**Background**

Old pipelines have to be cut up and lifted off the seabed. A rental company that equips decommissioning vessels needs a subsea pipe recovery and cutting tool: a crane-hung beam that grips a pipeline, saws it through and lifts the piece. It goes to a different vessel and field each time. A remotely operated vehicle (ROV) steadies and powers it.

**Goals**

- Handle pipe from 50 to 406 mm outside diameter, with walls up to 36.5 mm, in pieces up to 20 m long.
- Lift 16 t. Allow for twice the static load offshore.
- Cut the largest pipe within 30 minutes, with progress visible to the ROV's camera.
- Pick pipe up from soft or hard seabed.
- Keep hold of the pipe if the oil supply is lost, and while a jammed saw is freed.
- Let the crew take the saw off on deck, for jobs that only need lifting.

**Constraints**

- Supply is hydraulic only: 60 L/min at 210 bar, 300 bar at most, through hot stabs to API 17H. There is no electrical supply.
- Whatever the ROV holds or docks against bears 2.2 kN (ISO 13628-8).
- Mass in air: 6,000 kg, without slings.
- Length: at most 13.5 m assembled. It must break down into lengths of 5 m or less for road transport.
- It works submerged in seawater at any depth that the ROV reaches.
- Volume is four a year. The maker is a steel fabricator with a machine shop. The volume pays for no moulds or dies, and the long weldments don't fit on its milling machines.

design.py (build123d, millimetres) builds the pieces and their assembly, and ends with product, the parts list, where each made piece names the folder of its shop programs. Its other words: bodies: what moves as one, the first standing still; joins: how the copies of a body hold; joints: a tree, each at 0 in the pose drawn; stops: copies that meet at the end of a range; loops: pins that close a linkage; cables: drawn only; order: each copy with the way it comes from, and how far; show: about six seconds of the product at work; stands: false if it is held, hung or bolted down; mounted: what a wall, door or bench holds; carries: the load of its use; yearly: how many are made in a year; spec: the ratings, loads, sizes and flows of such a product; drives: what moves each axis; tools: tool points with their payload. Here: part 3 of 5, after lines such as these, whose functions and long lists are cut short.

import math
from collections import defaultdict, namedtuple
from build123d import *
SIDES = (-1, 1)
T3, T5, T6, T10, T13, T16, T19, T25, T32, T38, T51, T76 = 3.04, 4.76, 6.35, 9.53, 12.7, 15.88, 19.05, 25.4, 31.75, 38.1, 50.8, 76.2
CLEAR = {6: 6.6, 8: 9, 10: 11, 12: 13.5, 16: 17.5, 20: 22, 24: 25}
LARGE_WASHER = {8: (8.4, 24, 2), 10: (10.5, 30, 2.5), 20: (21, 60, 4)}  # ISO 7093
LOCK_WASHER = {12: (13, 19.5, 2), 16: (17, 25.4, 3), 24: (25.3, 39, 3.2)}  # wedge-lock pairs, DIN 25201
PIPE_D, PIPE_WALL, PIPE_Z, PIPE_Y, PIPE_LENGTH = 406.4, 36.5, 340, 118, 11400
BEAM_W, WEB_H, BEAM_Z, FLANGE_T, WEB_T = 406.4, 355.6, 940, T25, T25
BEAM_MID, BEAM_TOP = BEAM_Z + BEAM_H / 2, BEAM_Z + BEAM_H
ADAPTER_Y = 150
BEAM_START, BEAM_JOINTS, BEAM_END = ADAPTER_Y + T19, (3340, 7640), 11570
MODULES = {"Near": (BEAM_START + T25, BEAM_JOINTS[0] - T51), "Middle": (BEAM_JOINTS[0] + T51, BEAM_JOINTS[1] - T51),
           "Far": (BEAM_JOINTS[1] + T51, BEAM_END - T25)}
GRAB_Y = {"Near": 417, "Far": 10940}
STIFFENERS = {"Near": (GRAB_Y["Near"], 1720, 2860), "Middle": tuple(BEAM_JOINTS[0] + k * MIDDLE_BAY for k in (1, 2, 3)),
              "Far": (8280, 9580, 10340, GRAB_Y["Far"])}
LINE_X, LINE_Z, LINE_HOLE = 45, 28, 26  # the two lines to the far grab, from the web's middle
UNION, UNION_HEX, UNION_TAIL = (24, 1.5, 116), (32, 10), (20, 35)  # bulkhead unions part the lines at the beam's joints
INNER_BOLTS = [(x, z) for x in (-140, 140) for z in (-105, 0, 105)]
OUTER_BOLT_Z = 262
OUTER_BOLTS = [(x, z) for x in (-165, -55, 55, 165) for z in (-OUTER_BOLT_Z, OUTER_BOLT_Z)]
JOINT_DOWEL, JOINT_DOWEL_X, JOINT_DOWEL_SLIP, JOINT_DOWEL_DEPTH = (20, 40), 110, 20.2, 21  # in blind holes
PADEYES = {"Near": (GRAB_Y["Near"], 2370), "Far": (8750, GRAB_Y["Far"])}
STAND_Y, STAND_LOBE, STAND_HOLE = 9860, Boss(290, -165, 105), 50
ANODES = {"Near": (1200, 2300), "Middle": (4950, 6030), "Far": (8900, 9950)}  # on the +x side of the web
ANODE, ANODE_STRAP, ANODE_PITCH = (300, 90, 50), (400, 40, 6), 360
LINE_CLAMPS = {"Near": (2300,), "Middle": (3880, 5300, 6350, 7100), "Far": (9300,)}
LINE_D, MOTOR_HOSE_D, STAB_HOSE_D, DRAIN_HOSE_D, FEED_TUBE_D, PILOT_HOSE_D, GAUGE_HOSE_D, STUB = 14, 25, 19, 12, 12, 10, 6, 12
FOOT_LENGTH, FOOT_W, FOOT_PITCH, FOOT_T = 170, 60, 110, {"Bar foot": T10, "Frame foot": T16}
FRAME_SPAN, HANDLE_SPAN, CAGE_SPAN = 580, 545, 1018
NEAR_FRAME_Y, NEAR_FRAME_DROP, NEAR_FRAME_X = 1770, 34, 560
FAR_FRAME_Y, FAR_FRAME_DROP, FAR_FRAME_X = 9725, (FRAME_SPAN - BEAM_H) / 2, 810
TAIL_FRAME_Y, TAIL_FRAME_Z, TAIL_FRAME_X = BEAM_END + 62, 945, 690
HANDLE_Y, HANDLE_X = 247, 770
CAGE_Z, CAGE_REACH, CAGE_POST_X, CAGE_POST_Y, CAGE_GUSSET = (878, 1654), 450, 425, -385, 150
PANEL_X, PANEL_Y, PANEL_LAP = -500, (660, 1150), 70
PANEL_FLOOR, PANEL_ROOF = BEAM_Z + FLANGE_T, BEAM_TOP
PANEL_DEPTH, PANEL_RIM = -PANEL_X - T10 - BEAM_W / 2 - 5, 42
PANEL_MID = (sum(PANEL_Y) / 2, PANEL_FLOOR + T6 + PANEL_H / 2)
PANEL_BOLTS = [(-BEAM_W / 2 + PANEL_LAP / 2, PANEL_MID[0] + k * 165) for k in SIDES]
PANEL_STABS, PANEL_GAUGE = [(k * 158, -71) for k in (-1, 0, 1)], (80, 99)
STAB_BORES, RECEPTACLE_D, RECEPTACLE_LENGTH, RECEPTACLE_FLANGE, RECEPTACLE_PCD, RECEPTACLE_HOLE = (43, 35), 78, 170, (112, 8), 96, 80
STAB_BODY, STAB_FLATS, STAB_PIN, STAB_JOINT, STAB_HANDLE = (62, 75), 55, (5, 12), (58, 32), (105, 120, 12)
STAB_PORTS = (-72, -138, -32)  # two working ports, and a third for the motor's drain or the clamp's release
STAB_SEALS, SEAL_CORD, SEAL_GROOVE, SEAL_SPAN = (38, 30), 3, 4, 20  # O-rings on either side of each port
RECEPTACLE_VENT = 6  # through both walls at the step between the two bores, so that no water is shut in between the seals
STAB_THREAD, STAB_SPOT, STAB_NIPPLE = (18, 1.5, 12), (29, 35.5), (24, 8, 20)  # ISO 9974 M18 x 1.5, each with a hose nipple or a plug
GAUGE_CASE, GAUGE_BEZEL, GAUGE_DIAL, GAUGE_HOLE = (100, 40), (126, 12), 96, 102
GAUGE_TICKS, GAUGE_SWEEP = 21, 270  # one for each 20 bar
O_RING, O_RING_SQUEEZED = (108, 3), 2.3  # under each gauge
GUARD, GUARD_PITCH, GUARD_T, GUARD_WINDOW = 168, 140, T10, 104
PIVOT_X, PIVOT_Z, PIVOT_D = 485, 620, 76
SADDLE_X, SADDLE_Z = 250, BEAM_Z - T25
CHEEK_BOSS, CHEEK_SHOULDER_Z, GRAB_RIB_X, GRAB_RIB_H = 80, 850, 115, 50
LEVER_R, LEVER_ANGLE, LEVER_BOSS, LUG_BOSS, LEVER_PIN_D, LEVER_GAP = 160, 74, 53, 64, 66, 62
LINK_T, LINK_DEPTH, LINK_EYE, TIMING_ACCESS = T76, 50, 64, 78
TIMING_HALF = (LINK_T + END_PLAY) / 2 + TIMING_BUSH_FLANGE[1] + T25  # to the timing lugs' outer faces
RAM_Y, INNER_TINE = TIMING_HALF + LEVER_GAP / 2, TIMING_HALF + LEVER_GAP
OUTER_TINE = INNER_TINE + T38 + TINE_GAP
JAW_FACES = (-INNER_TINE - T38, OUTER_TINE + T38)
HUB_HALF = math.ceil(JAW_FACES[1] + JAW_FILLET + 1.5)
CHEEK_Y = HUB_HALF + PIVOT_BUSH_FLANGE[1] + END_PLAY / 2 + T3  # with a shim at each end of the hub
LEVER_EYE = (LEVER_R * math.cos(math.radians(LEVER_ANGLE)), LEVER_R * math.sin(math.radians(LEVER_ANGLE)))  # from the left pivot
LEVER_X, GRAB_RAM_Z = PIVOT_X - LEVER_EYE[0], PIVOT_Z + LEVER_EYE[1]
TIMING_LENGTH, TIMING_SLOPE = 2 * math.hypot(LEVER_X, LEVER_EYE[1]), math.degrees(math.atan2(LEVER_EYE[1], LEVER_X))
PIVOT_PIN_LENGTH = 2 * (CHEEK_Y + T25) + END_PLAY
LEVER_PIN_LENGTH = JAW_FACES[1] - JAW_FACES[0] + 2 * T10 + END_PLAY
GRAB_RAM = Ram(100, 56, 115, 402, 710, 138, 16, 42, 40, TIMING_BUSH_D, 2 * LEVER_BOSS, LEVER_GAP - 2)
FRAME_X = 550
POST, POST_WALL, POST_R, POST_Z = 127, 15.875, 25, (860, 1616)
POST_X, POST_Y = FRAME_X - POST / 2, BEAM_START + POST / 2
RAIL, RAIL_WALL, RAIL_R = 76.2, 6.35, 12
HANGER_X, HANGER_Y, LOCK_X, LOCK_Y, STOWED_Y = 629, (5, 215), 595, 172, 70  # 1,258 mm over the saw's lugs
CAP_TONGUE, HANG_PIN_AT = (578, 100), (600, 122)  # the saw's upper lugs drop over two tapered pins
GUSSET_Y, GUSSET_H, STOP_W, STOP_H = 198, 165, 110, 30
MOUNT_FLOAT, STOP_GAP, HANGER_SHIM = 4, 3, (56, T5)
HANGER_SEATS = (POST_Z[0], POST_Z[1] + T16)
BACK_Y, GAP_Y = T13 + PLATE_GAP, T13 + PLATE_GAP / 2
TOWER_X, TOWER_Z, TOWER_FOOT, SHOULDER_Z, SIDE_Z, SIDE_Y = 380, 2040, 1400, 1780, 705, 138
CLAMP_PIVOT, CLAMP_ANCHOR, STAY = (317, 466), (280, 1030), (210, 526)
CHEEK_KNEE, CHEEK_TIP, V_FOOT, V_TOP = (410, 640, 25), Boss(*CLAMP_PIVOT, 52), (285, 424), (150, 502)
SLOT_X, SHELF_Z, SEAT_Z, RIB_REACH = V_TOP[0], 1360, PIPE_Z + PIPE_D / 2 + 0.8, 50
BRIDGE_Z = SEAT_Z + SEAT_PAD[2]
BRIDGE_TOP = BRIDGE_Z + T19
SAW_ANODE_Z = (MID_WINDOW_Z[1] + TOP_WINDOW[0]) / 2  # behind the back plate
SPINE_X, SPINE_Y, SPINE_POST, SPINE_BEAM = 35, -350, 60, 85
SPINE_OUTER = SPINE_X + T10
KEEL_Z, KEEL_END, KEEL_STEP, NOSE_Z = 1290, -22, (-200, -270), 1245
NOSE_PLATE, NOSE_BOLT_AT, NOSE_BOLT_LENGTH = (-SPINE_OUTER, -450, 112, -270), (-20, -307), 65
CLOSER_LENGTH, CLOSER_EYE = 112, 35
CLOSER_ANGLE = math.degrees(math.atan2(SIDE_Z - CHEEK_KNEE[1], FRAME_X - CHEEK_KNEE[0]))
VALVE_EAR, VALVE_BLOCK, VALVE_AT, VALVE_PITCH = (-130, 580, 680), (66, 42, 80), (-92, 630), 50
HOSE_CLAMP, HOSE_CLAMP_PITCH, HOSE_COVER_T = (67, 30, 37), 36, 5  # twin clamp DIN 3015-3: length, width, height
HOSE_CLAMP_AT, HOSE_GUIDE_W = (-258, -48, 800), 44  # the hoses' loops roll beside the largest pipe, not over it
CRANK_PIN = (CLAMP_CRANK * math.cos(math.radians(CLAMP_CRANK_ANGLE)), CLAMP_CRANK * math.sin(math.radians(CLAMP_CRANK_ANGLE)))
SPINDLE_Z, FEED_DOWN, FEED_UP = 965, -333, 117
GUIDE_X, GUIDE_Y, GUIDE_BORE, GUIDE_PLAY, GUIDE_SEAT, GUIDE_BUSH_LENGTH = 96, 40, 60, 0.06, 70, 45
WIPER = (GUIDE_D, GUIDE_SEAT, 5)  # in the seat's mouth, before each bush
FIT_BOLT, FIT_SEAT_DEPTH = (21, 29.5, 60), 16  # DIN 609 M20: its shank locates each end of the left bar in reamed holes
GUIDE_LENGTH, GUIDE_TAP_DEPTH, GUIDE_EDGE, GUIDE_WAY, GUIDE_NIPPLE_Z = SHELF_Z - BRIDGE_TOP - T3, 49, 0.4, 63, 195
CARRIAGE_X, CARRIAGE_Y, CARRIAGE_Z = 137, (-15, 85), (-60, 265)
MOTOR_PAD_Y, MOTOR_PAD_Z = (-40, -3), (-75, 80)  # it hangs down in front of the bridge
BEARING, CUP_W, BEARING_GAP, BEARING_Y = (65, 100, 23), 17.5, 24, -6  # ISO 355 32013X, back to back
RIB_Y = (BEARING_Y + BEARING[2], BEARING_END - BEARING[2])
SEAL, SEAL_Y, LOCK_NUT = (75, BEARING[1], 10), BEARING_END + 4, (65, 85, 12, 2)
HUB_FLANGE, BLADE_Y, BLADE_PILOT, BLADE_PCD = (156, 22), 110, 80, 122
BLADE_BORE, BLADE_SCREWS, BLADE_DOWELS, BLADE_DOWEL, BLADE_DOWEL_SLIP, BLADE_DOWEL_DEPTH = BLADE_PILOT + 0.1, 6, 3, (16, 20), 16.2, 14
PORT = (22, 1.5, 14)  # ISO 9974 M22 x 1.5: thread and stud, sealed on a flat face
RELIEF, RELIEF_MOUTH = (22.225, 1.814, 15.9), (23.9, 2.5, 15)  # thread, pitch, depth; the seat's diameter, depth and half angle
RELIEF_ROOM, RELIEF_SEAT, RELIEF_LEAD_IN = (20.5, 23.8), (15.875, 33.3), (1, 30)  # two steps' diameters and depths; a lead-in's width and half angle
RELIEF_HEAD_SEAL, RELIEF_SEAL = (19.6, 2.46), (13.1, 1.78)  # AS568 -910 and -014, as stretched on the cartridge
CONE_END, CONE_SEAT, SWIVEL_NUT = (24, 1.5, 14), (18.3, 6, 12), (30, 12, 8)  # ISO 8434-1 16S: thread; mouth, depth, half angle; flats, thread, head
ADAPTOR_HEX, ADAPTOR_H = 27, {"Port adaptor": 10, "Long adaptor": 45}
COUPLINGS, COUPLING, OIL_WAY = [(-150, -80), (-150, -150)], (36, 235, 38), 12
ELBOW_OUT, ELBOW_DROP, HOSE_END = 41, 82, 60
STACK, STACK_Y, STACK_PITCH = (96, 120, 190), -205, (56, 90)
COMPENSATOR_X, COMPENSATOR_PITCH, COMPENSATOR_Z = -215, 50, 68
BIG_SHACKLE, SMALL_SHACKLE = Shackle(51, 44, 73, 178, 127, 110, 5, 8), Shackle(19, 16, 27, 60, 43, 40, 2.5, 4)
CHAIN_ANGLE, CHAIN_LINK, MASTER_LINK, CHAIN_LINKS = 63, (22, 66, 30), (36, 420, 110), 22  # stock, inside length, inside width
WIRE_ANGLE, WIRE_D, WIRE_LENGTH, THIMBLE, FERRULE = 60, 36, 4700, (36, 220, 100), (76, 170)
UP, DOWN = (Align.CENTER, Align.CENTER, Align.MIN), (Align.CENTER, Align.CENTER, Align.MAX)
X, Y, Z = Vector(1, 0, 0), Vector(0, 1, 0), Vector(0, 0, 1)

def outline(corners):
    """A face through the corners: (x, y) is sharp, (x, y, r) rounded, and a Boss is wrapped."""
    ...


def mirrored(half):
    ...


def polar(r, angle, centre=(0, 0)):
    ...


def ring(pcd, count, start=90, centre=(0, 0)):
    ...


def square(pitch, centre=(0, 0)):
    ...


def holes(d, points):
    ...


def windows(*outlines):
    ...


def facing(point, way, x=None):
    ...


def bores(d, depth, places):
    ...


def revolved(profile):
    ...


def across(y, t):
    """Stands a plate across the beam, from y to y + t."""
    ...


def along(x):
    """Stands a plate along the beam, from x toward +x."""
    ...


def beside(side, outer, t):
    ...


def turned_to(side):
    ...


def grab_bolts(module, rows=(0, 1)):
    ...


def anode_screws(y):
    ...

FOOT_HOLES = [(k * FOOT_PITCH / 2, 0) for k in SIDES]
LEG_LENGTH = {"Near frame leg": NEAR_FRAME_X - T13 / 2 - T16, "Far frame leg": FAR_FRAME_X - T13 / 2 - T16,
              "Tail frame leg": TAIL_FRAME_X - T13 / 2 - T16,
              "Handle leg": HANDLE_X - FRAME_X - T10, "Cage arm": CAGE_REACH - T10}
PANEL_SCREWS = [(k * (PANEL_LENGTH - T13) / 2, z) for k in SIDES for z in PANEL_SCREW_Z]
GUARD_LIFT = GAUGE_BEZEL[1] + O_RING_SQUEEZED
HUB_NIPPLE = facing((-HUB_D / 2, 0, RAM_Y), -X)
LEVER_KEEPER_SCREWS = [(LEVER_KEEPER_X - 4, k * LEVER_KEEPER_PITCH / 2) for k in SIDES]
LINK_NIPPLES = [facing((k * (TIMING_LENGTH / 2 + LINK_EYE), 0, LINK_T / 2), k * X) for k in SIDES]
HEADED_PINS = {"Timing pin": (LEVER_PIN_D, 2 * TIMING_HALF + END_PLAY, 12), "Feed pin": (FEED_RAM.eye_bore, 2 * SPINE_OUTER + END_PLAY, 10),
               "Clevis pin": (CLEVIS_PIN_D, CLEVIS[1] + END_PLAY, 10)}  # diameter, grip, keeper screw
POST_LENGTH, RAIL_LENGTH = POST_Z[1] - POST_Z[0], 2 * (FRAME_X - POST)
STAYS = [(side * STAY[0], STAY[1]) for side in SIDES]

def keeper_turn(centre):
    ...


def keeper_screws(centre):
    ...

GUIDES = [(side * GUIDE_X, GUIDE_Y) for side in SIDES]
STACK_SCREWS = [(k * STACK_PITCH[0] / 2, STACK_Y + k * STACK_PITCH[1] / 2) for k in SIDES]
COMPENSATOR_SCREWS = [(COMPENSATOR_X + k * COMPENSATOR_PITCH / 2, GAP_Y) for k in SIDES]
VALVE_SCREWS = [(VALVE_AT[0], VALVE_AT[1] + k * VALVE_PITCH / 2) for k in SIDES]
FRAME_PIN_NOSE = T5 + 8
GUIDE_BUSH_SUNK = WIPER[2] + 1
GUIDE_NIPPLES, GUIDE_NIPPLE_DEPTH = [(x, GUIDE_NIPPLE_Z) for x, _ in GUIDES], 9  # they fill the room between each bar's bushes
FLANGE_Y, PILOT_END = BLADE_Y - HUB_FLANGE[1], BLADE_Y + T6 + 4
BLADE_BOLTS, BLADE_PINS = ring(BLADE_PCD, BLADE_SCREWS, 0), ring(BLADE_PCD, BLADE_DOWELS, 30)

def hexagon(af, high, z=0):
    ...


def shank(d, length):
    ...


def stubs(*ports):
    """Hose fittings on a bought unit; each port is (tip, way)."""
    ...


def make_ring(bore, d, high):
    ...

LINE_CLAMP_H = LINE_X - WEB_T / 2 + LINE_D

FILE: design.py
def cone(clearance=0):
    """The 24 degree cone, from its mouth at z = 0 down."""
    mouth, depth, angle = CONE_SEAT
    r = mouth / 2 - clearance
    return revolved([(0, 0), (r, 0), (r - depth * math.tan(math.radians(angle)), -depth), (0, -depth)])


def adaptor_length(name):
    return ADAPTOR_H[name] + CONE_END[2]


def make_adaptor(name):
    """A straight stud, screwed home before its elbow goes on."""
    with BuildPart() as piece:
        add(shank(PORT[0], PORT[2]))
        add(hexagon(ADAPTOR_HEX, ADAPTOR_H[name]))
        Cylinder(CONE_END[0] / 2, adaptor_length(name), align=UP)
        add(Pos(0, 0, adaptor_length(name)) * cone(), mode=Mode.SUBTRACT)
        Hole(OIL_WAY / 2)
    return piece.part


def hose_nose():
    """Seats in the cone; the swivel nut bears on its collar."""
    with BuildPart() as piece:
        add(cone(0.01))
        Cylinder(CONE_SEAT[0] / 2 - 0.2, SWIVEL_NUT[2] + 4, align=UP)
        with Locations((0, 0, 1)):
            Cylinder(CONE_END[0] / 2 - 1, SWIVEL_NUT[2] / 2 - 1, align=UP)
    return piece.part


def make_swivel_nut():
    flats, thread, head = SWIVEL_NUT
    with BuildPart() as piece:
        add(hexagon(flats, thread + head, -thread))
        bores(CONE_END[0], thread + head / 2, [facing((0, 0, -thread), -Z)])
        Hole(CONE_SEAT[0] / 2)
    return piece.part


def make_elbow():
    """It stands still while its nut is done up; the hose leaves toward +X."""
    with BuildPart() as piece:
        add(hose_nose())
        with Locations(facing((ELBOW_DROP, 0, ELBOW_OUT), X)):
            Cylinder(16, 48, align=DOWN)
        for r, start, mode in ((CONE_SEAT[0] / 2 - 0.2, SWIVEL_NUT[2], Mode.ADD), (OIL_WAY / 2, -CONE_SEAT[1], Mode.SUBTRACT)):
            with BuildLine(Plane.XZ, mode=Mode.PRIVATE) as way:
                FilletPolyline((0, start), (0, ELBOW_OUT), (ELBOW_DROP, ELBOW_OUT), radius=26)
            with BuildSketch(Plane.XY.offset(start)):
                Circle(r)
            sweep(path=way.wire(), mode=mode)
    return piece.part


def make_hose_end():
    with BuildPart() as piece:
        add(hose_nose())
        with Locations((0, 0, HOSE_END)):
            Cylinder(16, HOSE_END - SWIVEL_NUT[2] - 4, align=DOWN)
        Hole(OIL_WAY / 2)
    return piece.part


def make_hose_clamp():
    """One half, from its back to the hoses' centres."""
    long, wide, high = HOSE_CLAMP
    with BuildPart() as piece:
        Box(long, wide, high / 2, align=UP)
        Hole(CLEAR[8] / 2)
        bores(MOTOR_HOSE_D + 0.4, wide, [facing((k * HOSE_CLAMP_PITCH / 2, wide / 2, high / 2), Y) for k in SIDES])
    return piece.part


def make_clamp_cover():
    with BuildPart() as piece:
        with BuildSketch():
            RectangleRounded(*HOSE_CLAMP[:2], 3)
            holes(CLEAR[8], [(0, 0)])
        extrude(amount=HOSE_COVER_T)
    return piece.part


RELIEF_THREAD, RELIEF_LENGTH, RELIEF_GROOVE, RELIEF_SEAL_Z = (3.2, 12.7), 32, 2.4, -28.8


def make_relief():
    """The O-ring under its head shuts the oil in; the one on its nose parts the two lines."""
    start, end = RELIEF_THREAD
    with BuildPart() as piece:
        add(shank(RELIEF[0], end))
        add(shank(RELIEF_SEAT[0] - 0.06, RELIEF_LENGTH))
        for floor, z, wide in ((RELIEF_HEAD_SEAL[0], -start, start), (RELIEF_SEAL[0], RELIEF_SEAL_Z - RELIEF_GROOVE / 2, RELIEF_GROOVE)):
            add(Pos(0, 0, z) * make_ring(floor, RELIEF_MOUTH[0], wide), mode=Mode.SUBTRACT)
        add(hexagon(25.4, 10))
        Cylinder(8, 16, align=UP)
    return piece.part


def make_coupling():
    """Its stub goes through the shelf and a bulkhead nut, and ends in a cone for the hose."""
    d, long, stub = COUPLING
    with BuildPart() as piece:
        add(shank(CONE_END[0], stub))
        add(revolved([(0, 0), (d / 2 - 3, 0), (d / 2 - 3, 30), (d / 2, 32), (d / 2, 130), (d / 2 - 4, 132), (d / 2 - 4, 180), (d / 2 - 2, 182),
                      (d / 2 - 2, long), (0, long)]))
        for z in (0, 136, 160):
            add(hexagon(d - 4, 18, z))
        add(facing((0, 0, -stub), -Z) * cone(), mode=Mode.SUBTRACT)
        Hole(OIL_WAY / 2)
    return piece.part


STACK_PORTS = {  # the tips of the stack's fittings, and the way that each one looks
    "work": ((-20, -15, 205), Z), "lift": ((20, -15, 205), Z), "release": ((20, 15, 205), Z),
    "left open": ((-55, 18, 137), -X), "left shut": ((-20, 15, 205), Z),
    "right open": ((55, 18, 137), X), "right shut": ((55, 18, 172), X),
    "feed up": ((55, -15, 84), X), "feed down": ((62, -35, 45), X), "gauge": ((-62, -35, 45), -X)}


def make_valve_stack():
    """The clamp's load-holding valves and the feed's sequence, reducing and counterbalance valves, with their cartridges and fittings."""
    wide, long, high = STACK
    with BuildPart() as piece:
        Box(wide, long, high / 3, align=UP)
        Box(wide - 16, long - 56, high, align=UP)
        with Locations(*[facing((0, -12, high * k / 6), -X) for k in (3, 4, 5)]):
            Cylinder(13, wide / 2 + 30, align=UP)
        with Locations(*[facing(*port) for port in STACK_PORTS.values()]):
            Cylinder(9, 20, align=DOWN)
        bores(CLEAR[8], high / 3, [Pos(x, y - STACK_Y, high / 3) for x, y in STACK_SCREWS])
    return piece.part


VALVE_STEM = 150
VALVE_PORTS = [((-VALVE_BLOCK[1] / 2, -VALVE_BLOCK[0] / 2 - STUB, 25), -Y), ((-VALVE_BLOCK[1] * 2 / 3, 15, -VALVE_BLOCK[2] / 2 - STUB), -Z)]


def make_flow_valve():
    """Its origin is the middle of the mounting face; the stem points to -Y and ends in a ring for the ROV."""
    long, deep, high = VALVE_BLOCK
    with BuildPart() as piece:
        Box(deep, long, high, align=(Align.MAX, Align.CENTER, Align.CENTER))
        with Locations(facing((-deep / 3, 0, -high / 3), -Y)):
            Cylinder(11, long, align=UP)
            Cylinder(7, VALVE_STEM + 10, align=UP)
        with Locations(facing((-deep / 3, -VALVE_STEM - 30, -high / 3), X)):
            Torus(24, 6)
        stubs(*VALVE_PORTS)
        bores(8, 16, [facing((0, 0, z - VALVE_AT[1]), X) for _, z in VALVE_SCREWS])
    return piece.part


COMPENSATOR_TUBE = 330
COMPENSATOR_PORTS = {"case": ((12, -30 - STUB, COMPENSATOR_Z), -Y), "drain": ((-20, -30 - STUB, COMPENSATOR_Z), -Y)}


def make_compensator():
    """Keeps the oil of motor case and bearings 0.7 bar above sea pressure. It has a check valve in the drain port, and a relief on top."""
    with BuildPart() as piece:
        Box(COMPENSATOR_PITCH + 30, 56, 30, align=UP)
        with Locations(facing((0, 0, COMPENSATOR_Z), Y)):
            Cylinder(52, 60)
        with Locations(facing((0, 0, COMPENSATOR_Z), X)):
            Cylinder(18, COMPENSATOR_TUBE, align=UP)
        add(hexagon(19, 16, COMPENSATOR_Z + 48))
        stubs(*COMPENSATOR_PORTS.values())
        bores(8, 16, [facing((x - COMPENSATOR_X, 0, 0), -Z) for x, _ in COMPENSATOR_SCREWS])
    return piece.part


STAB_STEP, THIRD_PORT = sum(STAB_PORTS[:2]) / 2, 2
STAB_NECK = RECEPTACLE_FLANGE[1] + 8
RECEPTACLE_PORTS = {(port, side): facing((0, side * STAB_SPOT[1], z), side * Y) for port, z in enumerate(STAB_PORTS) for side in SIDES
                    if port != THIRD_PORT or side > 0}
STAB_RINGS = [("Large stab seal", STAB_PORTS[THIRD_PORT] + SEAL_SPAN),
              *((name, z + k * SEAL_SPAN) for name, z in zip(("Large stab seal", "Small stab seal"), STAB_PORTS) for k in SIDES)]


def make_receptacle():
    big, small = (d / 2 for d in STAB_BORES)
    with BuildPart() as piece:
        add(revolved([(big + 4, RECEPTACLE_FLANGE[1]), (RECEPTACLE_FLANGE[0] / 2, RECEPTACLE_FLANGE[1]), (RECEPTACLE_FLANGE[0] / 2, 0),
                      (RECEPTACLE_D / 2, 0), (RECEPTACLE_D / 2, 4 - RECEPTACLE_LENGTH),
                      (RECEPTACLE_D / 2 - 4, -RECEPTACLE_LENGTH), (small, -RECEPTACLE_LENGTH), (small, STAB_STEP - 6), (big, STAB_STEP + 6),
                      (big, -4)]))
        bores(CLEAR[6], RECEPTACLE_FLANGE[1], [Pos(x, y, RECEPTACLE_FLANGE[1]) for x, y in ring(RECEPTACLE_PCD, 3)])
        bores(RECEPTACLE_VENT, RECEPTACLE_D, [facing((RECEPTACLE_D / 2, 0, STAB_STEP), X)])
        bores(STAB_THREAD[0], STAB_SPOT[1], RECEPTACLE_PORTS.values())
        with Locations(*RECEPTACLE_PORTS.values()):
            Cylinder(STAB_SPOT[0] / 2, STAB_NIPPLE[1], align=UP, mode=Mode.SUBTRACT)
    return piece.part


def make_stab():
    """A blind stab, which keeps the receptacle clean until the ROV plugs in its own. It has a groove between two seals at each port."""
    big, small = (d / 2 - 0.03 for d in STAB_BORES)
    seal = lambda r, floor, z: [(r, z + SEAL_GROOVE / 2), (floor / 2, z + SEAL_GROOVE / 2), (floor / 2, z - SEAL_GROOVE / 2),
                                (r, z - SEAL_GROOVE / 2)]
    groove = lambda r, floor, z: [(r, z + 9), (r - 3, z + 6), (r - 3, z - 6), (r, z - 9), *seal(r, floor, z - SEAL_SPAN)]
    sealed = lambda r, floor, z: [*seal(r, floor, z + SEAL_SPAN), *groove(r, floor, z)]
    top = STAB_NECK + STAB_BODY[1]
    with BuildPart() as piece:
        add(revolved([(0, top), (STAB_BODY[0] / 2 - 4, top), (STAB_BODY[0] / 2, top - 4), (STAB_BODY[0] / 2, STAB_NECK), (big + 6, STAB_NECK),
                      (big + 6, RECEPTACLE_FLANGE[1]), (big, RECEPTACLE_FLANGE[1]), *sealed(big, STAB_SEALS[0], STAB_PORTS[THIRD_PORT]),
                      *groove(big, STAB_SEALS[0], STAB_PORTS[0]), (big, STAB_STEP + 7), (small, STAB_STEP - 5),
                      *sealed(small, STAB_SEALS[1], STAB_PORTS[1]), (small, -RECEPTACLE_LENGTH - 4), (small - 7, -RECEPTACLE_LENGTH - 12),
                      (0, -RECEPTACLE_LENGTH - 12)]))
        with Locations(*[facing((k * STAB_FLATS / 2, 0, STAB_NECK + STAB_BODY[1] / 2), k * X, Z) for k in SIDES]):
            Box(STAB_BODY[1], *STAB_BODY, align=UP, mode=Mode.SUBTRACT)
        bores(STAB_PIN[0], 2, [facing((k * STAB_FLATS / 2, 0, top - STAB_PIN[1]), k * X) for k in SIDES])  # the ends of the joint's cross pin
    return piece.part


def make_stab_joint():
    r, high = STAB_JOINT[0] / 2, STAB_JOINT[1]
    return revolved([(0, 0), (r, 0), (r, 6), (r - 3, 8), (r - 3, high - 8), (r, high - 6), (r, high), (0, high)])


def make_stab_handle():
    wide, long, thick = STAB_HANDLE
    with BuildPart() as piece:
        with BuildSketch(Plane.XZ):
            add(outline(mirrored([(16, 0), (16, 16), (wide / 2, 48, 10), (wide / 2, long, 6)])))
            windows(mirrored([(0, 24, 6), (wide / 2 - 14, 54, 6), (wide / 2 - 14, long - 40), (12, long - 40), (0, long - 26)]))
        extrude(amount=thick / 2, both=True)
        Cylinder(20, 12, align=UP)
    return piece.part


def make_gauge():
    (case, deep), (bezel, high) = GAUGE_CASE, GAUGE_BEZEL
    return revolved([(0, -deep - STUB), (7, -deep - STUB), (7, -deep), (case / 2, -deep), (case / 2, -1.5), (O_RING[0] / 2, -1.5), (O_RING[0] / 2, 0),
                     (bezel / 2, 0), (bezel / 2, 4), (bezel / 2 - 6, high), (GAUGE_DIAL / 2 - 2, high), (GAUGE_DIAL / 2 - 2, high - 2),
                     (GAUGE_DIAL / 2, high - 2),
                     (GAUGE_DIAL / 2, high - 6), (0, high - 6)])


def make_gauge_dial():
    """With its ticks, and its needle at rest."""
    r, zero = GAUGE_DIAL / 2, 90 + GAUGE_SWEEP / 2
    with BuildPart() as piece:
        Cylinder(r, 4, align=UP)
        with BuildSketch(Plane.XY.offset(4)):
            with PolarLocations(r - 8, GAUGE_TICKS, zero - GAUGE_SWEEP, GAUGE_SWEEP, endpoint=True):
                Rectangle(7, 1.2)
        extrude(amount=-0.3, mode=Mode.SUBTRACT)
        with BuildSketch(Plane.XY.offset(4)):
            Polygon(polar(r - 13, zero), polar(10, zero + 165), polar(10, zero + 195), align=None)
        extrude(amount=1)
    return piece.part


def shackle_top(size):
    """From the pin's axis to the inside of the bow."""
    return size.pin / 2 + size.length


def make_shackle_bow(size):
    """The pin lies along Z and the bow points to +Y."""
    leg, r = (size.jaw + size.stock) / 2, (size.bow + size.stock) / 2
    centre = shackle_top(size) - size.bow / 2
    with BuildPart() as piece:
        with BuildLine(Plane.ZY):
            first = Line((leg, 0), (leg, size.eye / 2))
            Spline((leg, size.eye / 2), (r, centre), tangents=((0, 1), (0, 1)))
            ThreePointArc((r, centre), (0, centre + r), (-r, centre))
            Spline((-r, centre), (-leg, size.eye / 2), tangents=((0, -1), (0, -1)))
            Line((-leg, size.eye / 2), (-leg, 0))
        with BuildSketch(Plane(first @ 0, z_dir=Y)):
            Circle(size.stock / 2 - 0.5)
        sweep()
        with Locations(*[(0, 0, k * leg) for k in SIDES]):
            Cylinder(size.eye / 2, size.stock)
        Hole((size.pin + 1) / 2)
    return piece.part


def shackle_bolt(size):
    """From the bow's middle: its outer face, the nut's end, the split pin and the bolt's tip."""
    half = size.jaw / 2 + size.stock
    nut = half + 0.6 * size.pin
    return half, nut, nut + size.split, nut + 2.5 * size.split


def make_shackle_pin(size):
    half, _, split, tip = shackle_bolt(size)
    with BuildPart() as piece:
        add(Pos(0, 0, half) * shank(size.pin, half + tip))
        add(hexagon(1.5 * size.pin, 0.55 * size.pin, half))
        bores(size.split, size.pin, [facing((size.pin / 2, 0, -split), X)])
    return piece.part


def make_shackle_nut(size):
    half, nut, _, _ = shackle_bolt(size)
    with BuildPart() as piece:
        add(hexagon(1.5 * size.pin, nut - half, -nut))
        Hole(size.pin / 2)
    return piece.part


def make_split_pin(size):
    split, d = shackle_bolt(size)[2], size.split
    with BuildPart() as piece:
        with Locations(facing((size.pin / 2 + d / 2, 0, -split), X)):
            Cylinder(d / 2 - 0.1, size.pin + d, align=DOWN)
        with Locations((size.pin / 2 + d, 0, -split)):
            Cylinder(0.9 * d, 0.8 * d)
            Hole(0.35 * d)
        with Locations(*[Pos(-size.pin / 2 - d / 3, 0, -split) * Rot(0, 0, k * 100) for k in SIDES]):
            Box(2 * d, d / 2, 0.8 * d, align=(Align.MIN, Align.CENTER, Align.CENTER))
    return piece.part


def oval(size):
    """A chain link along Y, from the inside of its lower end."""
    stock, long, wide = size
    with BuildPart() as piece:
        with BuildSketch(mode=Mode.PRIVATE) as centre_line:
            with Locations((0, long / 2)):
                SlotOverall(long + stock, wide + stock, rotation=90)
        path = centre_line.sketch.wire()
        with BuildSketch(Plane(path @ 0, z_dir=path % 0)):
            Circle(stock / 2)
        sweep(path=path)
    return piece.part


def make_chain_sling():
    link, bite = oval(CHAIN_LINK), 1.5
    with BuildPart() as piece:
        add(oval(MASTER_LINK))
        add([Pos(0, MASTER_LINK[1] + bite + k * (CHAIN_LINK[1] + bite), 0) * Rot(0, 90 * (k + 1), 0) * link for k in range(CHAIN_LINKS)])
    return piece.part

def make_wire_sling():
    """Its thimble eye starts at the origin."""
    with BuildPart() as piece:
        add(oval(THIMBLE))
        with Locations(facing((0, THIMBLE[1] + 4, 0), Y)):
            Cylinder(FERRULE[0] / 2, FERRULE[1], align=UP)
            Cylinder(WIRE_D / 2, WIRE_LENGTH - THIMBLE[1], align=UP)
    return piece.part


def make_pipe():
    return make_ring(PIPE_D - 2 * PIPE_WALL, PIPE_D, PIPE_LENGTH)


# Where each copy stands, and the order in which it goes in

AT, BODIES, JOINS, GROUPS = defaultdict(list), defaultdict(list, frame=[]), [], []


class Stage:
    """Pieces that are built up aside. All places are given in the tool's coordinates, through the stage's frame."""

    def __init__(self, name, body="frame", frame=Location()):
        self.name, self.body, self.frame, self.steps = name, body, frame, []

    def step(self, copies, way, travel, then=()):
        """then: further moves, from the end of the first one outward."""
        straight = {"from": [round(v, 5) + 0 for v in way], "travel": round(travel, 1)}
        crooked = {"path": [[round(v, 1) + 0 for v in move] for move in (Vector(way) * travel, *then)]}
        self.steps.append({"put": copies, **((crooked if then else straight) if self.steps else {})})

    def copy(self, piece, place, body=None):
        AT[piece].append(self.frame * place)
        BODIES[body or self.body].append(f"{piece}-{len(AT[piece])}")
        return BODIES[body or self.body][-1]

    def turned(self, way):
        return way.transform(Plane(self.frame).reverse_transform, is_direction=True)

    def fit(self, piece, places, way=None, travel=150, body=None, then=(), singly=False, **joins):
        """Each copy comes from way, or else down its own Z. joins: weld=[copies], press=[copies] and so on."""
        names, by_way = [], defaultdict(list)
        for place in [places] if isinstance(places, Location) else places:
            names.append(self.copy(piece, place, body))
            by_way[tuple(round(v, 5) for v in self.turned(way or Plane(place).z_dir))].append(names[-1])
            JOINS.extend([names[-1], other, kind] for kind, others in joins.items() for other in others)
        for heading, copies in by_way.items():
            for some in [[copy] for copy in copies] if singly or not self.steps else [copies]:
                self.step(some, heading, travel, then)
        return names

    def screws(self, piece, places, body=None, **how):
        return self.fit(piece, places, travel=int(piece.rpartition("x")[2]) + 5, body=body, **how)

    def locked(self, kind, d, length, places, body=None, **how):
        """Screws on wedge-lock washers, which lie at the places."""
        self.fit(f"Lock washer M{d}", places, travel=length + 5, body=body, **how)
        self.screws(f"{kind} M{d}x{length}", [p * Pos(0, 0, LOCK_WASHER[d][2]) for p in places], body, **how)

    def bolted(self, d, length, places, grip, **how):
        """Bolts whose heads bear at the places, with their nuts behind the grip."""
        self.screws(f"Bolt M{d}x{length}", places, **how)
        self.fit(f"Nut M{d}", [p * Pos(0, 0, -grip) * Rot(180, 0, 0) for p in places], travel=length - grip + 5, **how)

    def unit(self, parts, way, travel):
        """The parts of one bought unit, each (piece, place, body)."""
        names = [self.copy(*part) for part in parts]
        self.step(names, self.turned(way), travel)
        return names

    def take(self, stage, way=Z, travel=500, then=()):
        GROUPS.append({"group": stage.name, "steps": stage.steps})
        self.step([f"@{stage.name}"], self.turned(way), travel, then)


def on(place, points, z=0):
    return [place * Pos(x, y, z) for x, y in points]


def under(place, points):
    return [place * Pos(x, y, 0) * Rot(180, 0, 0) for x, y in points]


def u_bar(name, base, span, leg, upright, foot_turn, sole="Bar foot"):
    """Two feet on the base's XY plane, span apart along its X, and the bar between them. Gives the stage, the tubes and the bolts' places."""
    stage, t = Stage(name), FOOT_T[sole]
    tubes = stage.fit(upright, base * facing((-span / 2, 0, t + LEG_LENGTH[leg]), X, Z))
    feet = [base * Pos(k * span / 2, 0, 0) * Rot(0, 0, foot_turn) for k in SIDES]
    for k, place in zip(SIDES, feet):
        tubes += stage.fit(leg, base * Pos(k * span / 2, 0, t) * turned_to(k), -Plane(base).z_dir, weld=tubes[:1])
        stage.fit(sole, place, -Plane(base).z_dir, weld=tubes[-1:])
    return stage, tubes, [p for place in feet for p in on(place, FOOT_HOLES, t)]


PIN_KEEPERS = {10: [("Washer M10", 0), ("Bolt M10x16", LARGE_WASHER[10][2])],
               12: [("Timing keeper", 0), ("Lock washer M12", T6), ("Bolt M12x25", T6 + LOCK_WASHER[12][2])]}


def pinned(stage, pin, head, travel=None, body=None):
    """A headed pin that goes in along the head's Z, with its keeper and screw."""
    _, length, thread = HEADED_PINS[pin]
    stage.fit(pin, head, -Plane(head).z_dir, travel or length + 5, body)
    for piece, z in PIN_KEEPERS[thread]:
        stage.fit(piece, head * Pos(0, 0, length + z), travel=travel or 30, body=body)


def hot_stab(stage, seat, *used):
    """seat: on the panel's face, Z outward. used: the ports that take a hose; the others are plugged."""
    joint = STAB_NECK + STAB_BODY[1]
    (receptacle,) = stage.fit("Receptacle", seat, travel=RECEPTACLE_LENGTH + 30)
    stage.screws("Cap screw M6x16", on(seat, ring(RECEPTACLE_PCD, 3), RECEPTACLE_FLANGE[1]))
    for port, place in RECEPTACLE_PORTS.items():
        stage.fit("Port nipple" if port in used else "Port plug", seat * place, travel=STAB_THREAD[2] + 8)
    rings = [(name, seat * Pos(0, 0, z)) for name, z in STAB_RINGS]
    stab, rubber, handle, *seals = stage.unit([("Stab", seat), ("Stab joint", seat * Pos(0, 0, joint)),
                                               ("Stab handle", seat * Pos(0, 0, joint + STAB_JOINT[1])), *rings], Plane(seat).z_dir,
                                              RECEPTACLE_LENGTH + 30)
    JOINS.extend([rubber, end, "glue"] for end in (stab, handle))  # the joint is rubber, vulcanised to both
    # The stab is pressure-balanced, and only its seals' friction keeps it in
    JOINS.extend([seal, wall, "press"] for seal in seals for wall in (stab, receptacle))


def gauge(stage, seat):
    """The clear guard presses the gauge's bezel onto an O-ring on the panel."""
    stage.fit("O-ring", seat * Pos(0, 0, O_RING_SQUEEZED / 2), travel=30)
    stage.unit([("Gauge", seat * Pos(0, 0, O_RING_SQUEEZED)), ("Gauge dial", seat * Pos(0, 0, GUARD_LIFT - 6))], Plane(seat).z_dir, 70)
    stage.fit("Guard spacer", on(seat, square(GUARD_PITCH)), travel=30)
    stage.fit("Gauge guard", seat * Pos(0, 0, GUARD_LIFT), travel=30)
    stage.fit("Washer M8", on(seat, square(GUARD_PITCH), GUARD_LIFT + GUARD_T), travel=30)
    stage.screws("Bolt M8x35", on(seat, square(GUARD_PITCH), GUARD_LIFT + GUARD_T + LARGE_WASHER[8][2]))


def swivel_end(stage, piece, seat, body=None):
    """A hose's end with its captive nut, on the cone whose mouth is the seat."""
    stage.unit([(piece, seat, body), (f"{piece} nut", seat, body)], Plane(seat).z_dir, 25)
    return seat


def elbows(stage, adaptor, ports, body=None):
    stage.fit(adaptor, ports, travel=PORT[2] + 6, body=body)
    return [swivel_end(stage, "Elbow", port * Pos(0, 0, adaptor_length(adaptor)), body) for port in ports]


SHACKLE_EYES = {}


def shackle(stage, body, eye, angle, sling=None):
    """eye: the middle of the lug's hole; angle: from +y toward +z."""
    name, size = ("Big", BIG_SHACKLE) if sling else ("Small", SMALL_SHACKLE)
    place, SHACKLE_EYES[body] = Pos(eye) * along(0) * Rot(0, 0, angle - 90), eye
    out = Plane(place).y_dir
    if sling:
        pair = Stage(body, body)
        pair.fit(sling, place * Pos(0, shackle_top(size) - 0.2, 0), -out, 300, linked=pair.fit(f"{name} shackle", place))
        stage.take(pair, out, 200)
    else:
        stage.fit(f"{name} shackle", place, out, 100, body)
    stage.fit(f"{name} shackle pin", place, travel=2 * shackle_bolt(size)[3], body=body)
    stage.fit(f"{name} shackle nut", place, -Plane(place).z_dir, 2 * size.pin, body)
    stage.fit(f"{name} split pin", place, Plane(place).x_dir, 2 * size.pin, body)


# The order is that of fitting; each weldment is drilled, bored and painted before anything is pressed or bolted to it

# The beam's modules: fillet welds, made in a jig
modules, end_plates, padeyes = {}, {}, {}
for module, (start, end) in MODULES.items():
    stage = modules[module] = Stage(f"{module} module")
    top_name, bottom_name = ("Middle flange",) * 2 if module == "Middle" else (f"{module} top flange", f"{module} bottom flange")
    bottom = stage.fit(bottom_name, Pos(0, start, BEAM_Z))
    web_copy = stage.fit(f"{module} web", Pos(0, start, BEAM_MID) * along(-WEB_T / 2), Z, weld=bottom)
    top = stage.fit(top_name, Pos(0, start, BEAM_TOP - FLANGE_T), Z, weld=web_copy)
    for side in SIDES:
        stage.fit("Stiffener", [Pos(0, y, BEAM_MID) * turned_to(side) * across(-T19 / 2, T19) for y in STIFFENERS[module]], side * X, 250,
                  weld=bottom + web_copy + top)
    for y, side, is_end in ((start, -1, module == "Near"), (end, 1, module == "Far")):
        piece, t = ("End plate", T25) if is_end else ("Joint plate", T51)
        end_plates[module, side] = stage.fit(piece, Pos(0, y, BEAM_MID) * turned_to(side) * across(0, t), side * Y, weld=bottom + web_copy + top)
    if module == "Middle":
        stage.fit("Lifting lug", [Pos(0, y, BEAM_TOP) * along(-T19 / 2) for y in STIFFENERS[module][::2]], Z, weld=top)
    else:
        padeyes[module] = stage.fit("Padeye", [Pos(0, y, BEAM_TOP) * along(-T51 / 2) for y in PADEYES[module]], Z, weld=top)
        y, upper, lower = (NEAR_FRAME_Y, "High bar lug", "Low bar lug") if module == "Near" else (FAR_FRAME_Y, "Far bar lug", "Far bar lug")
        stage.fit(upper, Pos(0, y, BEAM_TOP) * along(-T13 / 2), Z, weld=top)
        stage.fit(lower, Pos(0, y, BEAM_Z) * Rot(180, 0, 0) * along(-T13 / 2), -Z, weld=bottom)
    if module == "Far":
        stage.fit("Stand lug", [Pos(0, STAND_Y, BEAM_Z) * turned_to(side) * across(-T19 / 2, T19) for side in SIDES], -Z, weld=bottom)
        stage.fit("Tail lug", Pos(0, BEAM_END, TAIL_FRAME_Z) * along(-T13 / 2), Y, weld=end_plates[module, 1])

tool = Stage("tool")
tool.take(modules["Middle"])
for y, module, side in zip(BEAM_JOINTS, ("Near", "Far"), SIDES):
    for owner, end in (("Middle", side), (module, -side)):
        (tool if owner == "Middle" else modules[owner]).fit("Joint dowel",
                                                            facing((end * JOINT_DOWEL_X, y - end * JOINT_DOWEL[1] / 2, BEAM_MID + OUTER_BOLT_Z),
                                                                    end * Y), travel=40, press=end_plates[owner, end])
    tool.take(modules[module], side * Y, 100)
    plates, lines = Pos(0, 0, BEAM_MID) * across(y - T51, 2 * T51), [(-LINE_X, k * LINE_Z) for k in SIDES]
    tool.bolted(24, 140, on(plates, OUTER_BOLTS + INNER_BOLTS, 2 * T51), 2 * T51, singly=True)
    tool.fit("Union", on(plates, lines, 2 * T51), travel=UNION[2] + UNION_TAIL[1] + 5, singly=True)
    tool.fit("Union nut", under(plates, lines), travel=UNION_TAIL[1] + 25, singly=True)
for module in MODULES:
    for y in ANODES[module]:
        seat = Pos(0, y, BEAM_MID) * along(WEB_T / 2)
        tool.fit("Anode", seat, travel=250)
        tool.screws("Bolt M12x25", on(seat, anode_screws(0), ANODE_STRAP[2]))
    passed = [y for y in STIFFENERS[module] if y not in GRAB_Y.values()]
    tool.fit("Beam grommet", [facing((-LINE_X, y - T19 / 2, BEAM_MID + k * LINE_Z), Y) for y in passed for k in SIDES], travel=30, singly=True)
    clamps = [facing((-WEB_T / 2, y, BEAM_MID), -X, -Y) for y in LINE_CLAMPS[module]]
    tool.fit("Line clamp", clamps, travel=250)
    tool.screws("Cap screw M8x60", [c * Pos(0, 0, LINE_CLAMP_H) for c in clamps])


# The grabs: two like jaws, and two cylinders that float between the jaws' levers
def grab_jaw(body, side, y):
    jaw = Stage(body, body, Pos(0, y, 0) * turned_to(-side) * Pos(-PIVOT_X, 0, PIVOT_Z) * across(0, 0))
    hub = jaw.fit("Jaw hub", Location())
    for k in SIDES:
        jaw.fit("Timing lug", Pos(0, 0, TIMING_HALF - T25 if k > 0 else -TIMING_HALF), k * Z, HUB_HALF + 20, weld=hub)
    for k, z in zip(SIDES, (JAW_FACES[0], OUTER_TINE)):
        tine = jaw.fit("Tine", Pos(0, 0, z), k * Z, HUB_HALF - INNER_TINE + 20, weld=hub)
    jaw.fit("Pin spacer", Pos(*LEVER_EYE, INNER_TINE), Y, 150, weld=tine)
    for k in SIDES:
        jaw.fit("Pivot bush", facing((0, 0, k * HUB_HALF), -k * Z), k * Z, 60, press=hub)
    jaw.fit("Grease nipple", HUB_NIPPLE, travel=15)
    return jaw


def lever_pin(stage, jaw):
    place = jaw.frame * Pos(*LEVER_EYE) * Rot(0, 0, LEVER_ANGLE)
    stage.fit("Lever pin", place * Pos(0, 0, sum(JAW_FACES) / 2), travel=LEVER_PIN_LENGTH + 10, body=jaw.body)
    faces = [place * facing((0, 0, z), k * Z, X) for k, z in zip(SIDES, JAW_FACES)]
    stage.fit("Lever keeper", faces, travel=20, body=jaw.body)
    stage.screws("Bolt M10x25", [p for face in faces for p in on(face, LEVER_KEEPER_SCREWS, T10)], jaw.body)


def pivot_pin(stage, place, way):
    stage.fit("Pivot shim", [place * facing((0, 0, k * CHEEK_Y), -k * Z) for k in SIDES], way, 200)
    stage.fit("Pivot pin", place, Y, PIVOT_PIN_LENGTH + 10)
    ends = [place * facing((0, 0, k * PIVOT_PIN_LENGTH / 2), k * Z) for k in SIDES]
    stage.fit("Pivot keeper", ends, travel=20)
    stage.locked("Bolt", 12, 25, [end * Pos(0, 0, T6) for end in ends])


TIMING_PINS = [(side * LEVER_X, PIVOT_Z - side * LEVER_EYE[1]) for side in SIDES]
grab_rams = {}
for module, y in GRAB_Y.items():
    end, middle = module.lower(), Pos(0, y, 0) * across(0, 0)
    link = Stage(f"{end} link", f"{end} link", middle * Pos(0, PIVOT_Z, -LINK_T / 2) * Rot(0, 0, -TIMING_SLOPE))
    eyes = link.fit("Timing link", Location())
    for z, way in ((0, -Z), (LINK_T, Z)):
        link.fit("Timing bush", [facing((k * TIMING_LENGTH / 2, 0, z), -way) for k in SIDES], way, 40, press=eyes)
    link.fit("Grease nipple", LINK_NIPPLES, travel=15)
    works = Stage(f"{end} linkage")
    left = grab_jaw(f"{end} left jaw", -1, y)
    works.take(left)
    works.take(link, X, 200)
    for k in SIDES:
        base, tip = (middle * Pos(side * LEVER_X, GRAB_RAM_Z, k * RAM_Y) for side in SIDES)
        bush = Pos(0, 0, -GRAB_RAM.eye_w / 2)
        parts = [("Grab barrel", base, f"{end} barrels"), ("Grab rod", tip, f"{end} rods")]
        *grab_rams[module], base_bush, tip_bush = works.unit(parts + [("Eye bush", at * bush, body) for _, at, body in parts], Z, 200)
        JOINS += [[copy, eye, "press"] for copy, eye in zip((base_bush, tip_bush), grab_rams[module])]
    lever_pin(works, left)
    right = grab_jaw(f"{end} right jaw", 1, y)
    works.take(right, X, 900)
    lever_pin(works, right)
    pinned(works, "Timing pin", middle * Pos(*TIMING_PINS[1], -TIMING_HALF), HUB_HALF + 80, right.body)
    grab = Stage(f"{end} grab")
    saddle = grab.fit("Grab saddle", Pos(0, y, SADDLE_Z))
    cheeks = grab.fit("Grab cheek", [across(y + CHEEK_Y, T25), across(y - CHEEK_Y - T25, T25)], -Z, weld=saddle)
    grab.fit("Grab rib", [Pos(0, y, SADDLE_Z) * beside(side, GRAB_RIB_X, T19) for side in SIDES], -Z, weld=saddle + cheeks)
    grab.take(works, -Z, 500)
    for side in SIDES:
        pivot_pin(grab, middle * Pos(side * PIVOT_X, PIVOT_Z), side * X)
    tool.take(grab, -Z, 200)
    tool.locked("Bolt", 24, 55, on(Pos(0, 0, BEAM_Z + FLANGE_T), grab_bolts(module)), singly=True)

# The hot stab panel
panel = Stage("panel")
floor = panel.fit("Panel deck", Pos(0, PANEL_MID[0], PANEL_FLOOR))
frames = panel.fit("Panel frame", [Pos(PANEL_X + T10 + PANEL_DEPTH / 2, 0, PANEL_MID[1]) * across(y, T13) for y in (PANEL_Y[0], PANEL_Y[1] - T13)], Z,
                   weld=floor)
panel.fit("Panel deck", Pos(0, PANEL_MID[0], PANEL_ROOF), Z, weld=frames)
tool.take(panel, -X, 200)
tool.screws("Bolt M12x25", on(Pos(0, 0, PANEL_ROOF + T6), PANEL_BOLTS))
tool.screws("Bolt M12x25", on(Pos(0, 0, PANEL_FLOOR + T6), PANEL_BOLTS))
PANEL_FACE = facing((PANEL_X, *PANEL_MID), X, Y)
tool.fit("Panel face", PANEL_FACE, -X)
tool.screws("Cap screw M6x16", under(PANEL_FACE, PANEL_SCREWS))
PANEL_SEATS = [facing((PANEL_X, PANEL_MID[0] + y, PANEL_MID[1] + z), -X, -Y) for y, z in (*PANEL_STABS, PANEL_GAUGE)]
hot_stab(tool, PANEL_SEATS[0], (0, 1), (1, 1))
hot_stab(tool, PANEL_SEATS[1], (0, 1), (1, 1), (0, -1))
hot_stab(tool, PANEL_SEATS[2])
gauge(tool, PANEL_SEATS[3])

# The ROV bars round the beam: two halves, bolted through the lugs
for name, y, z, turn in (("Near", NEAR_FRAME_Y, BEAM_Z - NEAR_FRAME_DROP + FRAME_SPAN / 2, 90), ("Far", FAR_FRAME_Y, BEAM_MID, 90),
                         ("Tail", TAIL_FRAME_Y, TAIL_FRAME_Z, 0)):
    for side in SIDES:
        half, _, bolts = u_bar(f"{name} frame {'left' if side < 0 else 'right'}", facing((side * T13 / 2, y, z), side * X, Z), FRAME_SPAN,
                               f"{name} frame leg", "Frame upright", turn, "Frame foot")
        tool.take(half, side * X, 300)
    tool.bolted(16, 70, bolts, 2 * T16 + T13)

# The adapter, on which the saw hangs
adapter = Stage("adapter")
back = adapter.fit("Adapter plate", across(ADAPTER_Y, T19))
posts = adapter.fit("Adapter post", [Pos(-POST_X, POST_Y, POST_Z[1]) * Rot(0, 180, 0), Pos(POST_X, POST_Y, POST_Z[0])], Y, weld=back)
adapter.fit("Adapter rail", facing((-RAIL_LENGTH / 2, BEAM_START + RAIL_WALL * 4 + RAIL / 2, POST_Z[1] - RAIL / 2), X, Y), Z, weld=posts)


def level(side, z, t):
    """Lays a plate that is drawn for the right side, from z to z + t."""
    return Pos(0, 0, z) if side > 0 else Pos(0, 0, z + t) * Rot(0, 180, 0)


caps = []
for side, post in zip(SIDES, posts):
    adapter.fit("Adapter ledge", level(side, POST_Z[0] - T16, T16), -Z, weld=[post])
    cap = adapter.fit("Adapter cap", level(side, POST_Z[1], T16), Z, weld=[post])
    adapter.fit("Adapter gusset", Pos(side * FRAME_X, GUSSET_Y + T10 / 2, POST_Z[1]) * turned_to(side) * across(-T10 / 2, T10), side * X,
                weld=[post, *cap])
    adapter.fit("Adapter stop", Pos(side * (HANGER_X - STOP_W / 2), 0, HANGER_SEATS[1]) * across(HANGER_Y[1] + STOP_GAP, T13), Z, weld=cap)
    caps.append(cap)
for side, cap in zip(SIDES, caps):
    adapter.fit("Hang pin", Pos(side * HANG_PIN_AT[0], HANG_PIN_AT[1], HANGER_SEATS[1]), travel=30, press=cap)
tool.take(adapter, -Y, 300)
for side in SIDES:
    points = [(x, BEAM_MID + z) for x, z in INNER_BOLTS if x * side > 0]
    tool.screws("Bolt M24x80", on(across(ADAPTER_Y, T19), points, T19))
    tool.fit("Nut M24", under(across(BEAM_START, T25), points), travel=POST, then=[side * 900 * X])
    handle, _, bolts = u_bar(f"{'left' if side < 0 else 'right'} handle", facing((side * FRAME_X, HANDLE_Y, sum(POST_Z) / 2), side * X, Z),
                             HANDLE_SPAN, "Handle leg", "Handle upright", 0)
    tool.take(handle, side * X, 200)
    tool.locked("Bolt", 16, 30, bolts, then=[150 * Y, side * 400 * X])

# The saw's frame
saw = Stage("saw")
FRONT = across(0, 0)  # the saw's outer face: X across, Y up, Z toward the viewer
front = saw.fit("Front plate", across(0, T13))
ribs = [saw.fit("Slot rib", beside(side, SLOT_X, T10), Y, weld=front)[0] for side in SIDES]
bridge = saw.fit("Bridge", Pos(0, 0, BRIDGE_Z), Y, weld=ribs)
shelf = saw.fit("Shelf", Pos(0, 0, SHELF_Z), -Y, 400, weld=front + ribs)
walls, eye_bolts = [], []
for side in SIDES:
    tower = saw.fit("Tower side", Pos(0, GAP_Y, TOWER_FOOT) * beside(side, TOWER_X, T10) * Rot(0, 0, 90), Y, weld=front)
    wall = saw.fit("Side plate", beside(side, FRAME_X, T13), Y, weld=front)
    shoulder = saw.fit("Shoulder plate", Pos(0, GAP_Y, 0) * level(side, SHOULDER_Z - T10, T10) * Pos(TOWER_X, 0, 0), Y, weld=front + wall)
    closer = Pos(0, GAP_Y, 0) * turned_to(side) * Pos(CHEEK_KNEE[0], 0, CHEEK_KNEE[1]) * Rot(0, -CLOSER_ANGLE, 0) * Pos(20, 0, 0)
    walls += tower + wall + shoulder + saw.fit("Closing plate", closer, Y, weld=front)
    eye_bolts += under(closer, [(CLOSER_EYE, 0)])
saw.fit("Nut plate", [facing((side * CAGE_SPAN / 2, T13, z), Y, Z) for side in SIDES for z in CAGE_Z], weld=front)
saw.fit("Stay", on(FRONT, STAYS, -BACK_Y), Y)  # the stays set the plates' gap for welding
rear = saw.fit("Back plate", across(BACK_Y, T10), Y, weld=walls + bridge + shelf)
head = saw.fit("Head plate", Pos(0, 0, TOWER_Z), Z, weld=front + rear)
spine = [saw.fit("Spine plate", beside(side, SPINE_OUTER, T10), side * X, 400, weld=head + shelf + front)[0] for side in SIDES]
keels = saw.fit("Keel plate", [beside(side, SPINE_OUTER, T10) for side in SIDES], -Z, weld=shelf)
spine_face = saw.fit("Spine face", across(SPINE_Y - T13, T13), -Y, weld=spine + keels + head)
nose = saw.fit("Nose plate", Pos(0, 0, NOSE_Z - T13), -Z, weld=keels + spine_face)
saw.fit("Nose lug", Pos(0, 0, NOSE_Z) * along(-T19 / 2), -Y, weld=nose + spine_face)
saw.fit("Top lug", Pos(0, 0, TOWER_Z + T10) * along(-T19 / 2), Z, weld=head)
V_WAY = (Vector(V_TOP) - Vector(V_FOOT)).normalized()
for side in SIDES:
    way = Vector(side * V_WAY.X, 0, V_WAY.Y)
    seat = facing((side * V_FOOT[0], 0, V_FOOT[1]), way.cross(-Y), way)
    saw.fit("Seat strip", seat * Pos(0, 0, 0 if side > 0 else -T10), -Y, weld=front)
saw.fit("Valve ear", beside(1, SLOT_X, T10), -Y, weld=ribs[1:])
HOSE_SEAT = Pos(HOSE_CLAMP_AT) * across(HOSE_CLAMP[2] / 2, 0)
saw.fit("Hose guide", HOSE_SEAT * Pos(0, 0, -T13), -Y, weld=ribs[:1])
saw.fit("Washer M8", on(FRONT, STAYS), travel=30)
saw.screws("Bolt M8x100", on(FRONT, STAYS, LARGE_WASHER[8][2]))
saw.fit("Eye bolt", eye_bolts, travel=30)
nose_bolt = Stage("nose bolt", frame=facing((*NOSE_BOLT_AT, NOSE_Z - T13), -Z))
nose_bolt.fit(f"Bolt M12x{NOSE_BOLT_LENGTH}", Pos(0, 0, NOSE_BOLT_LENGTH - T13 - 3))
nose_bolt.fit("Nut M12", Location(), -Z, 25)
saw.take(nose_bolt, -Z, 25)
anode_seat = facing((0, BACK_Y + T10, SAW_ANODE_Z), Y, X)
saw.fit("Anode", anode_seat, travel=100)
saw.screws("Bolt M12x25", on(anode_seat, anode_screws(0), ANODE_STRAP[2]))

# The carriage with its spindle
AXIS = facing((0, 0, SPINDLE_Z), Y, X)  # the spindle's coordinates
SLIDE = Pos(0, 0, SPINDLE_Z)
CARRIAGE_FACE, MOTOR_FACE = (facing((0, y, SPINDLE_Z), -Y, X) for y in (CARRIAGE_Y[0], MOTOR_PAD_Y[0]))
slide = Stage("carriage", "carriage")
block = slide.fit("Carriage", SLIDE)
for z, way in zip(CARRIAGE_Z, (-Z, Z)):
    for x, y in GUIDES:
        mouth_in = SLIDE * facing((x, y, z), -way)
        slide.fit("Guide bush", mouth_in * Pos(0, 0, GUIDE_BUSH_SUNK), way, 60, press=block)
        slide.fit("Wiper", mouth_in * Pos(0, 0, GUIDE_BUSH_SUNK - WIPER[2]), way, 20, press=block)
slide.fit("Grease nipple", on(CARRIAGE_FACE, GUIDE_NIPPLES), travel=15)


def bearing(place):
    cone, cup = slide.unit([("Bearing cone", place, "spindle"), ("Bearing cup", place)], Plane(place).z_dir, 60)
    JOINS.append([cup, block[0], "press"])
    return cone


rear_cone = bearing(AXIS * Pos(0, 0, RIB_Y[1]))
slide.fit("Shaft seal", AXIS * Pos(0, 0, SEAL_Y), travel=30, press=block)
slide.fit("Circlip", AXIS * Pos(0, 0, SEAL_Y + SEAL[2]), travel=20)
shaft = Stage("spindle", "spindle", AXIS)
spindle = shaft.fit("Spindle", Location())
shaft.fit("Spindle plug", Pos(0, 0, PILOT_END), travel=30)
shaft.fit("Blade dowel", on(Location(), BLADE_PINS, BLADE_Y - BLADE_DOWEL_DEPTH), travel=40, press=spindle)
slide.take(shaft, Y, 150)  # a tube through the rib backs the rear cone while the spindle is pressed in
slide.fit("Cone spacer", AXIS * Pos(0, 0, RIB_Y[0]), -Y, 80, "spindle")
JOINS += [[cone, spindle[0], "press"] for cone in (rear_cone, bearing(AXIS * Pos(0, 0, RIB_Y[0]) * Rot(180, 0, 0)))]
slide.fit("Lock nut", AXIS * Pos(0, 0, BEARING_Y) * Rot(180, 0, 0), travel=30, body="spindle")
slide.fit("Guide bar", [Pos(x, y, BRIDGE_TOP + GUIDE_LENGTH / 2) for x, y in GUIDES], Z, GUIDE_LENGTH, "frame")
saw.take(slide, -Y, 200, then=[-150 * Z, -400 * Y])
saw.fit("Guide shim", on(Pos(0, 0, SHELF_Z - T3), GUIDES), -Y, 100, then=[-150 * Z, -400 * Y])
# The right bar floats on plain bolts, which are done up once the carriage has been run from end to end
for bolt, guide in zip(("Fit bolt", f"Bolt M20x{FIT_BOLT[2]}"), GUIDES):
    saw.fit(bolt, on(Pos(0, 0, SHELF_Z + T13), [guide]) + under(Pos(0, 0, BRIDGE_Z), [guide]), travel=FIT_BOLT[2] + 5)
saw.fit("Seat pad", Pos(0, GUIDE_Y + 2, SEAT_Z), -Z, 30, glue=bridge)


# The saw's clamp
def frame_pin(x, z):
    place = FRONT * Pos(x, z) * Rot(0, 0, keeper_turn((x, z)))
    saw.fit("Frame pin", place * Rot(0, 180, 0), -Y, BACK_Y + 30)
    saw.fit("Pin keeper", place, travel=30)
    saw.screws("Cap screw M6x12", on(FRONT, keeper_screws((x, z)), T5))
    saw.fit("Grease nipple", FRONT * Pos(x, z, FRAME_PIN_NOSE), travel=15)


CRANK_AT = (CLAMP_PIVOT[0] - CRANK_PIN[0], CLAMP_PIVOT[1] + CRANK_PIN[1])
clamp_rams = {}
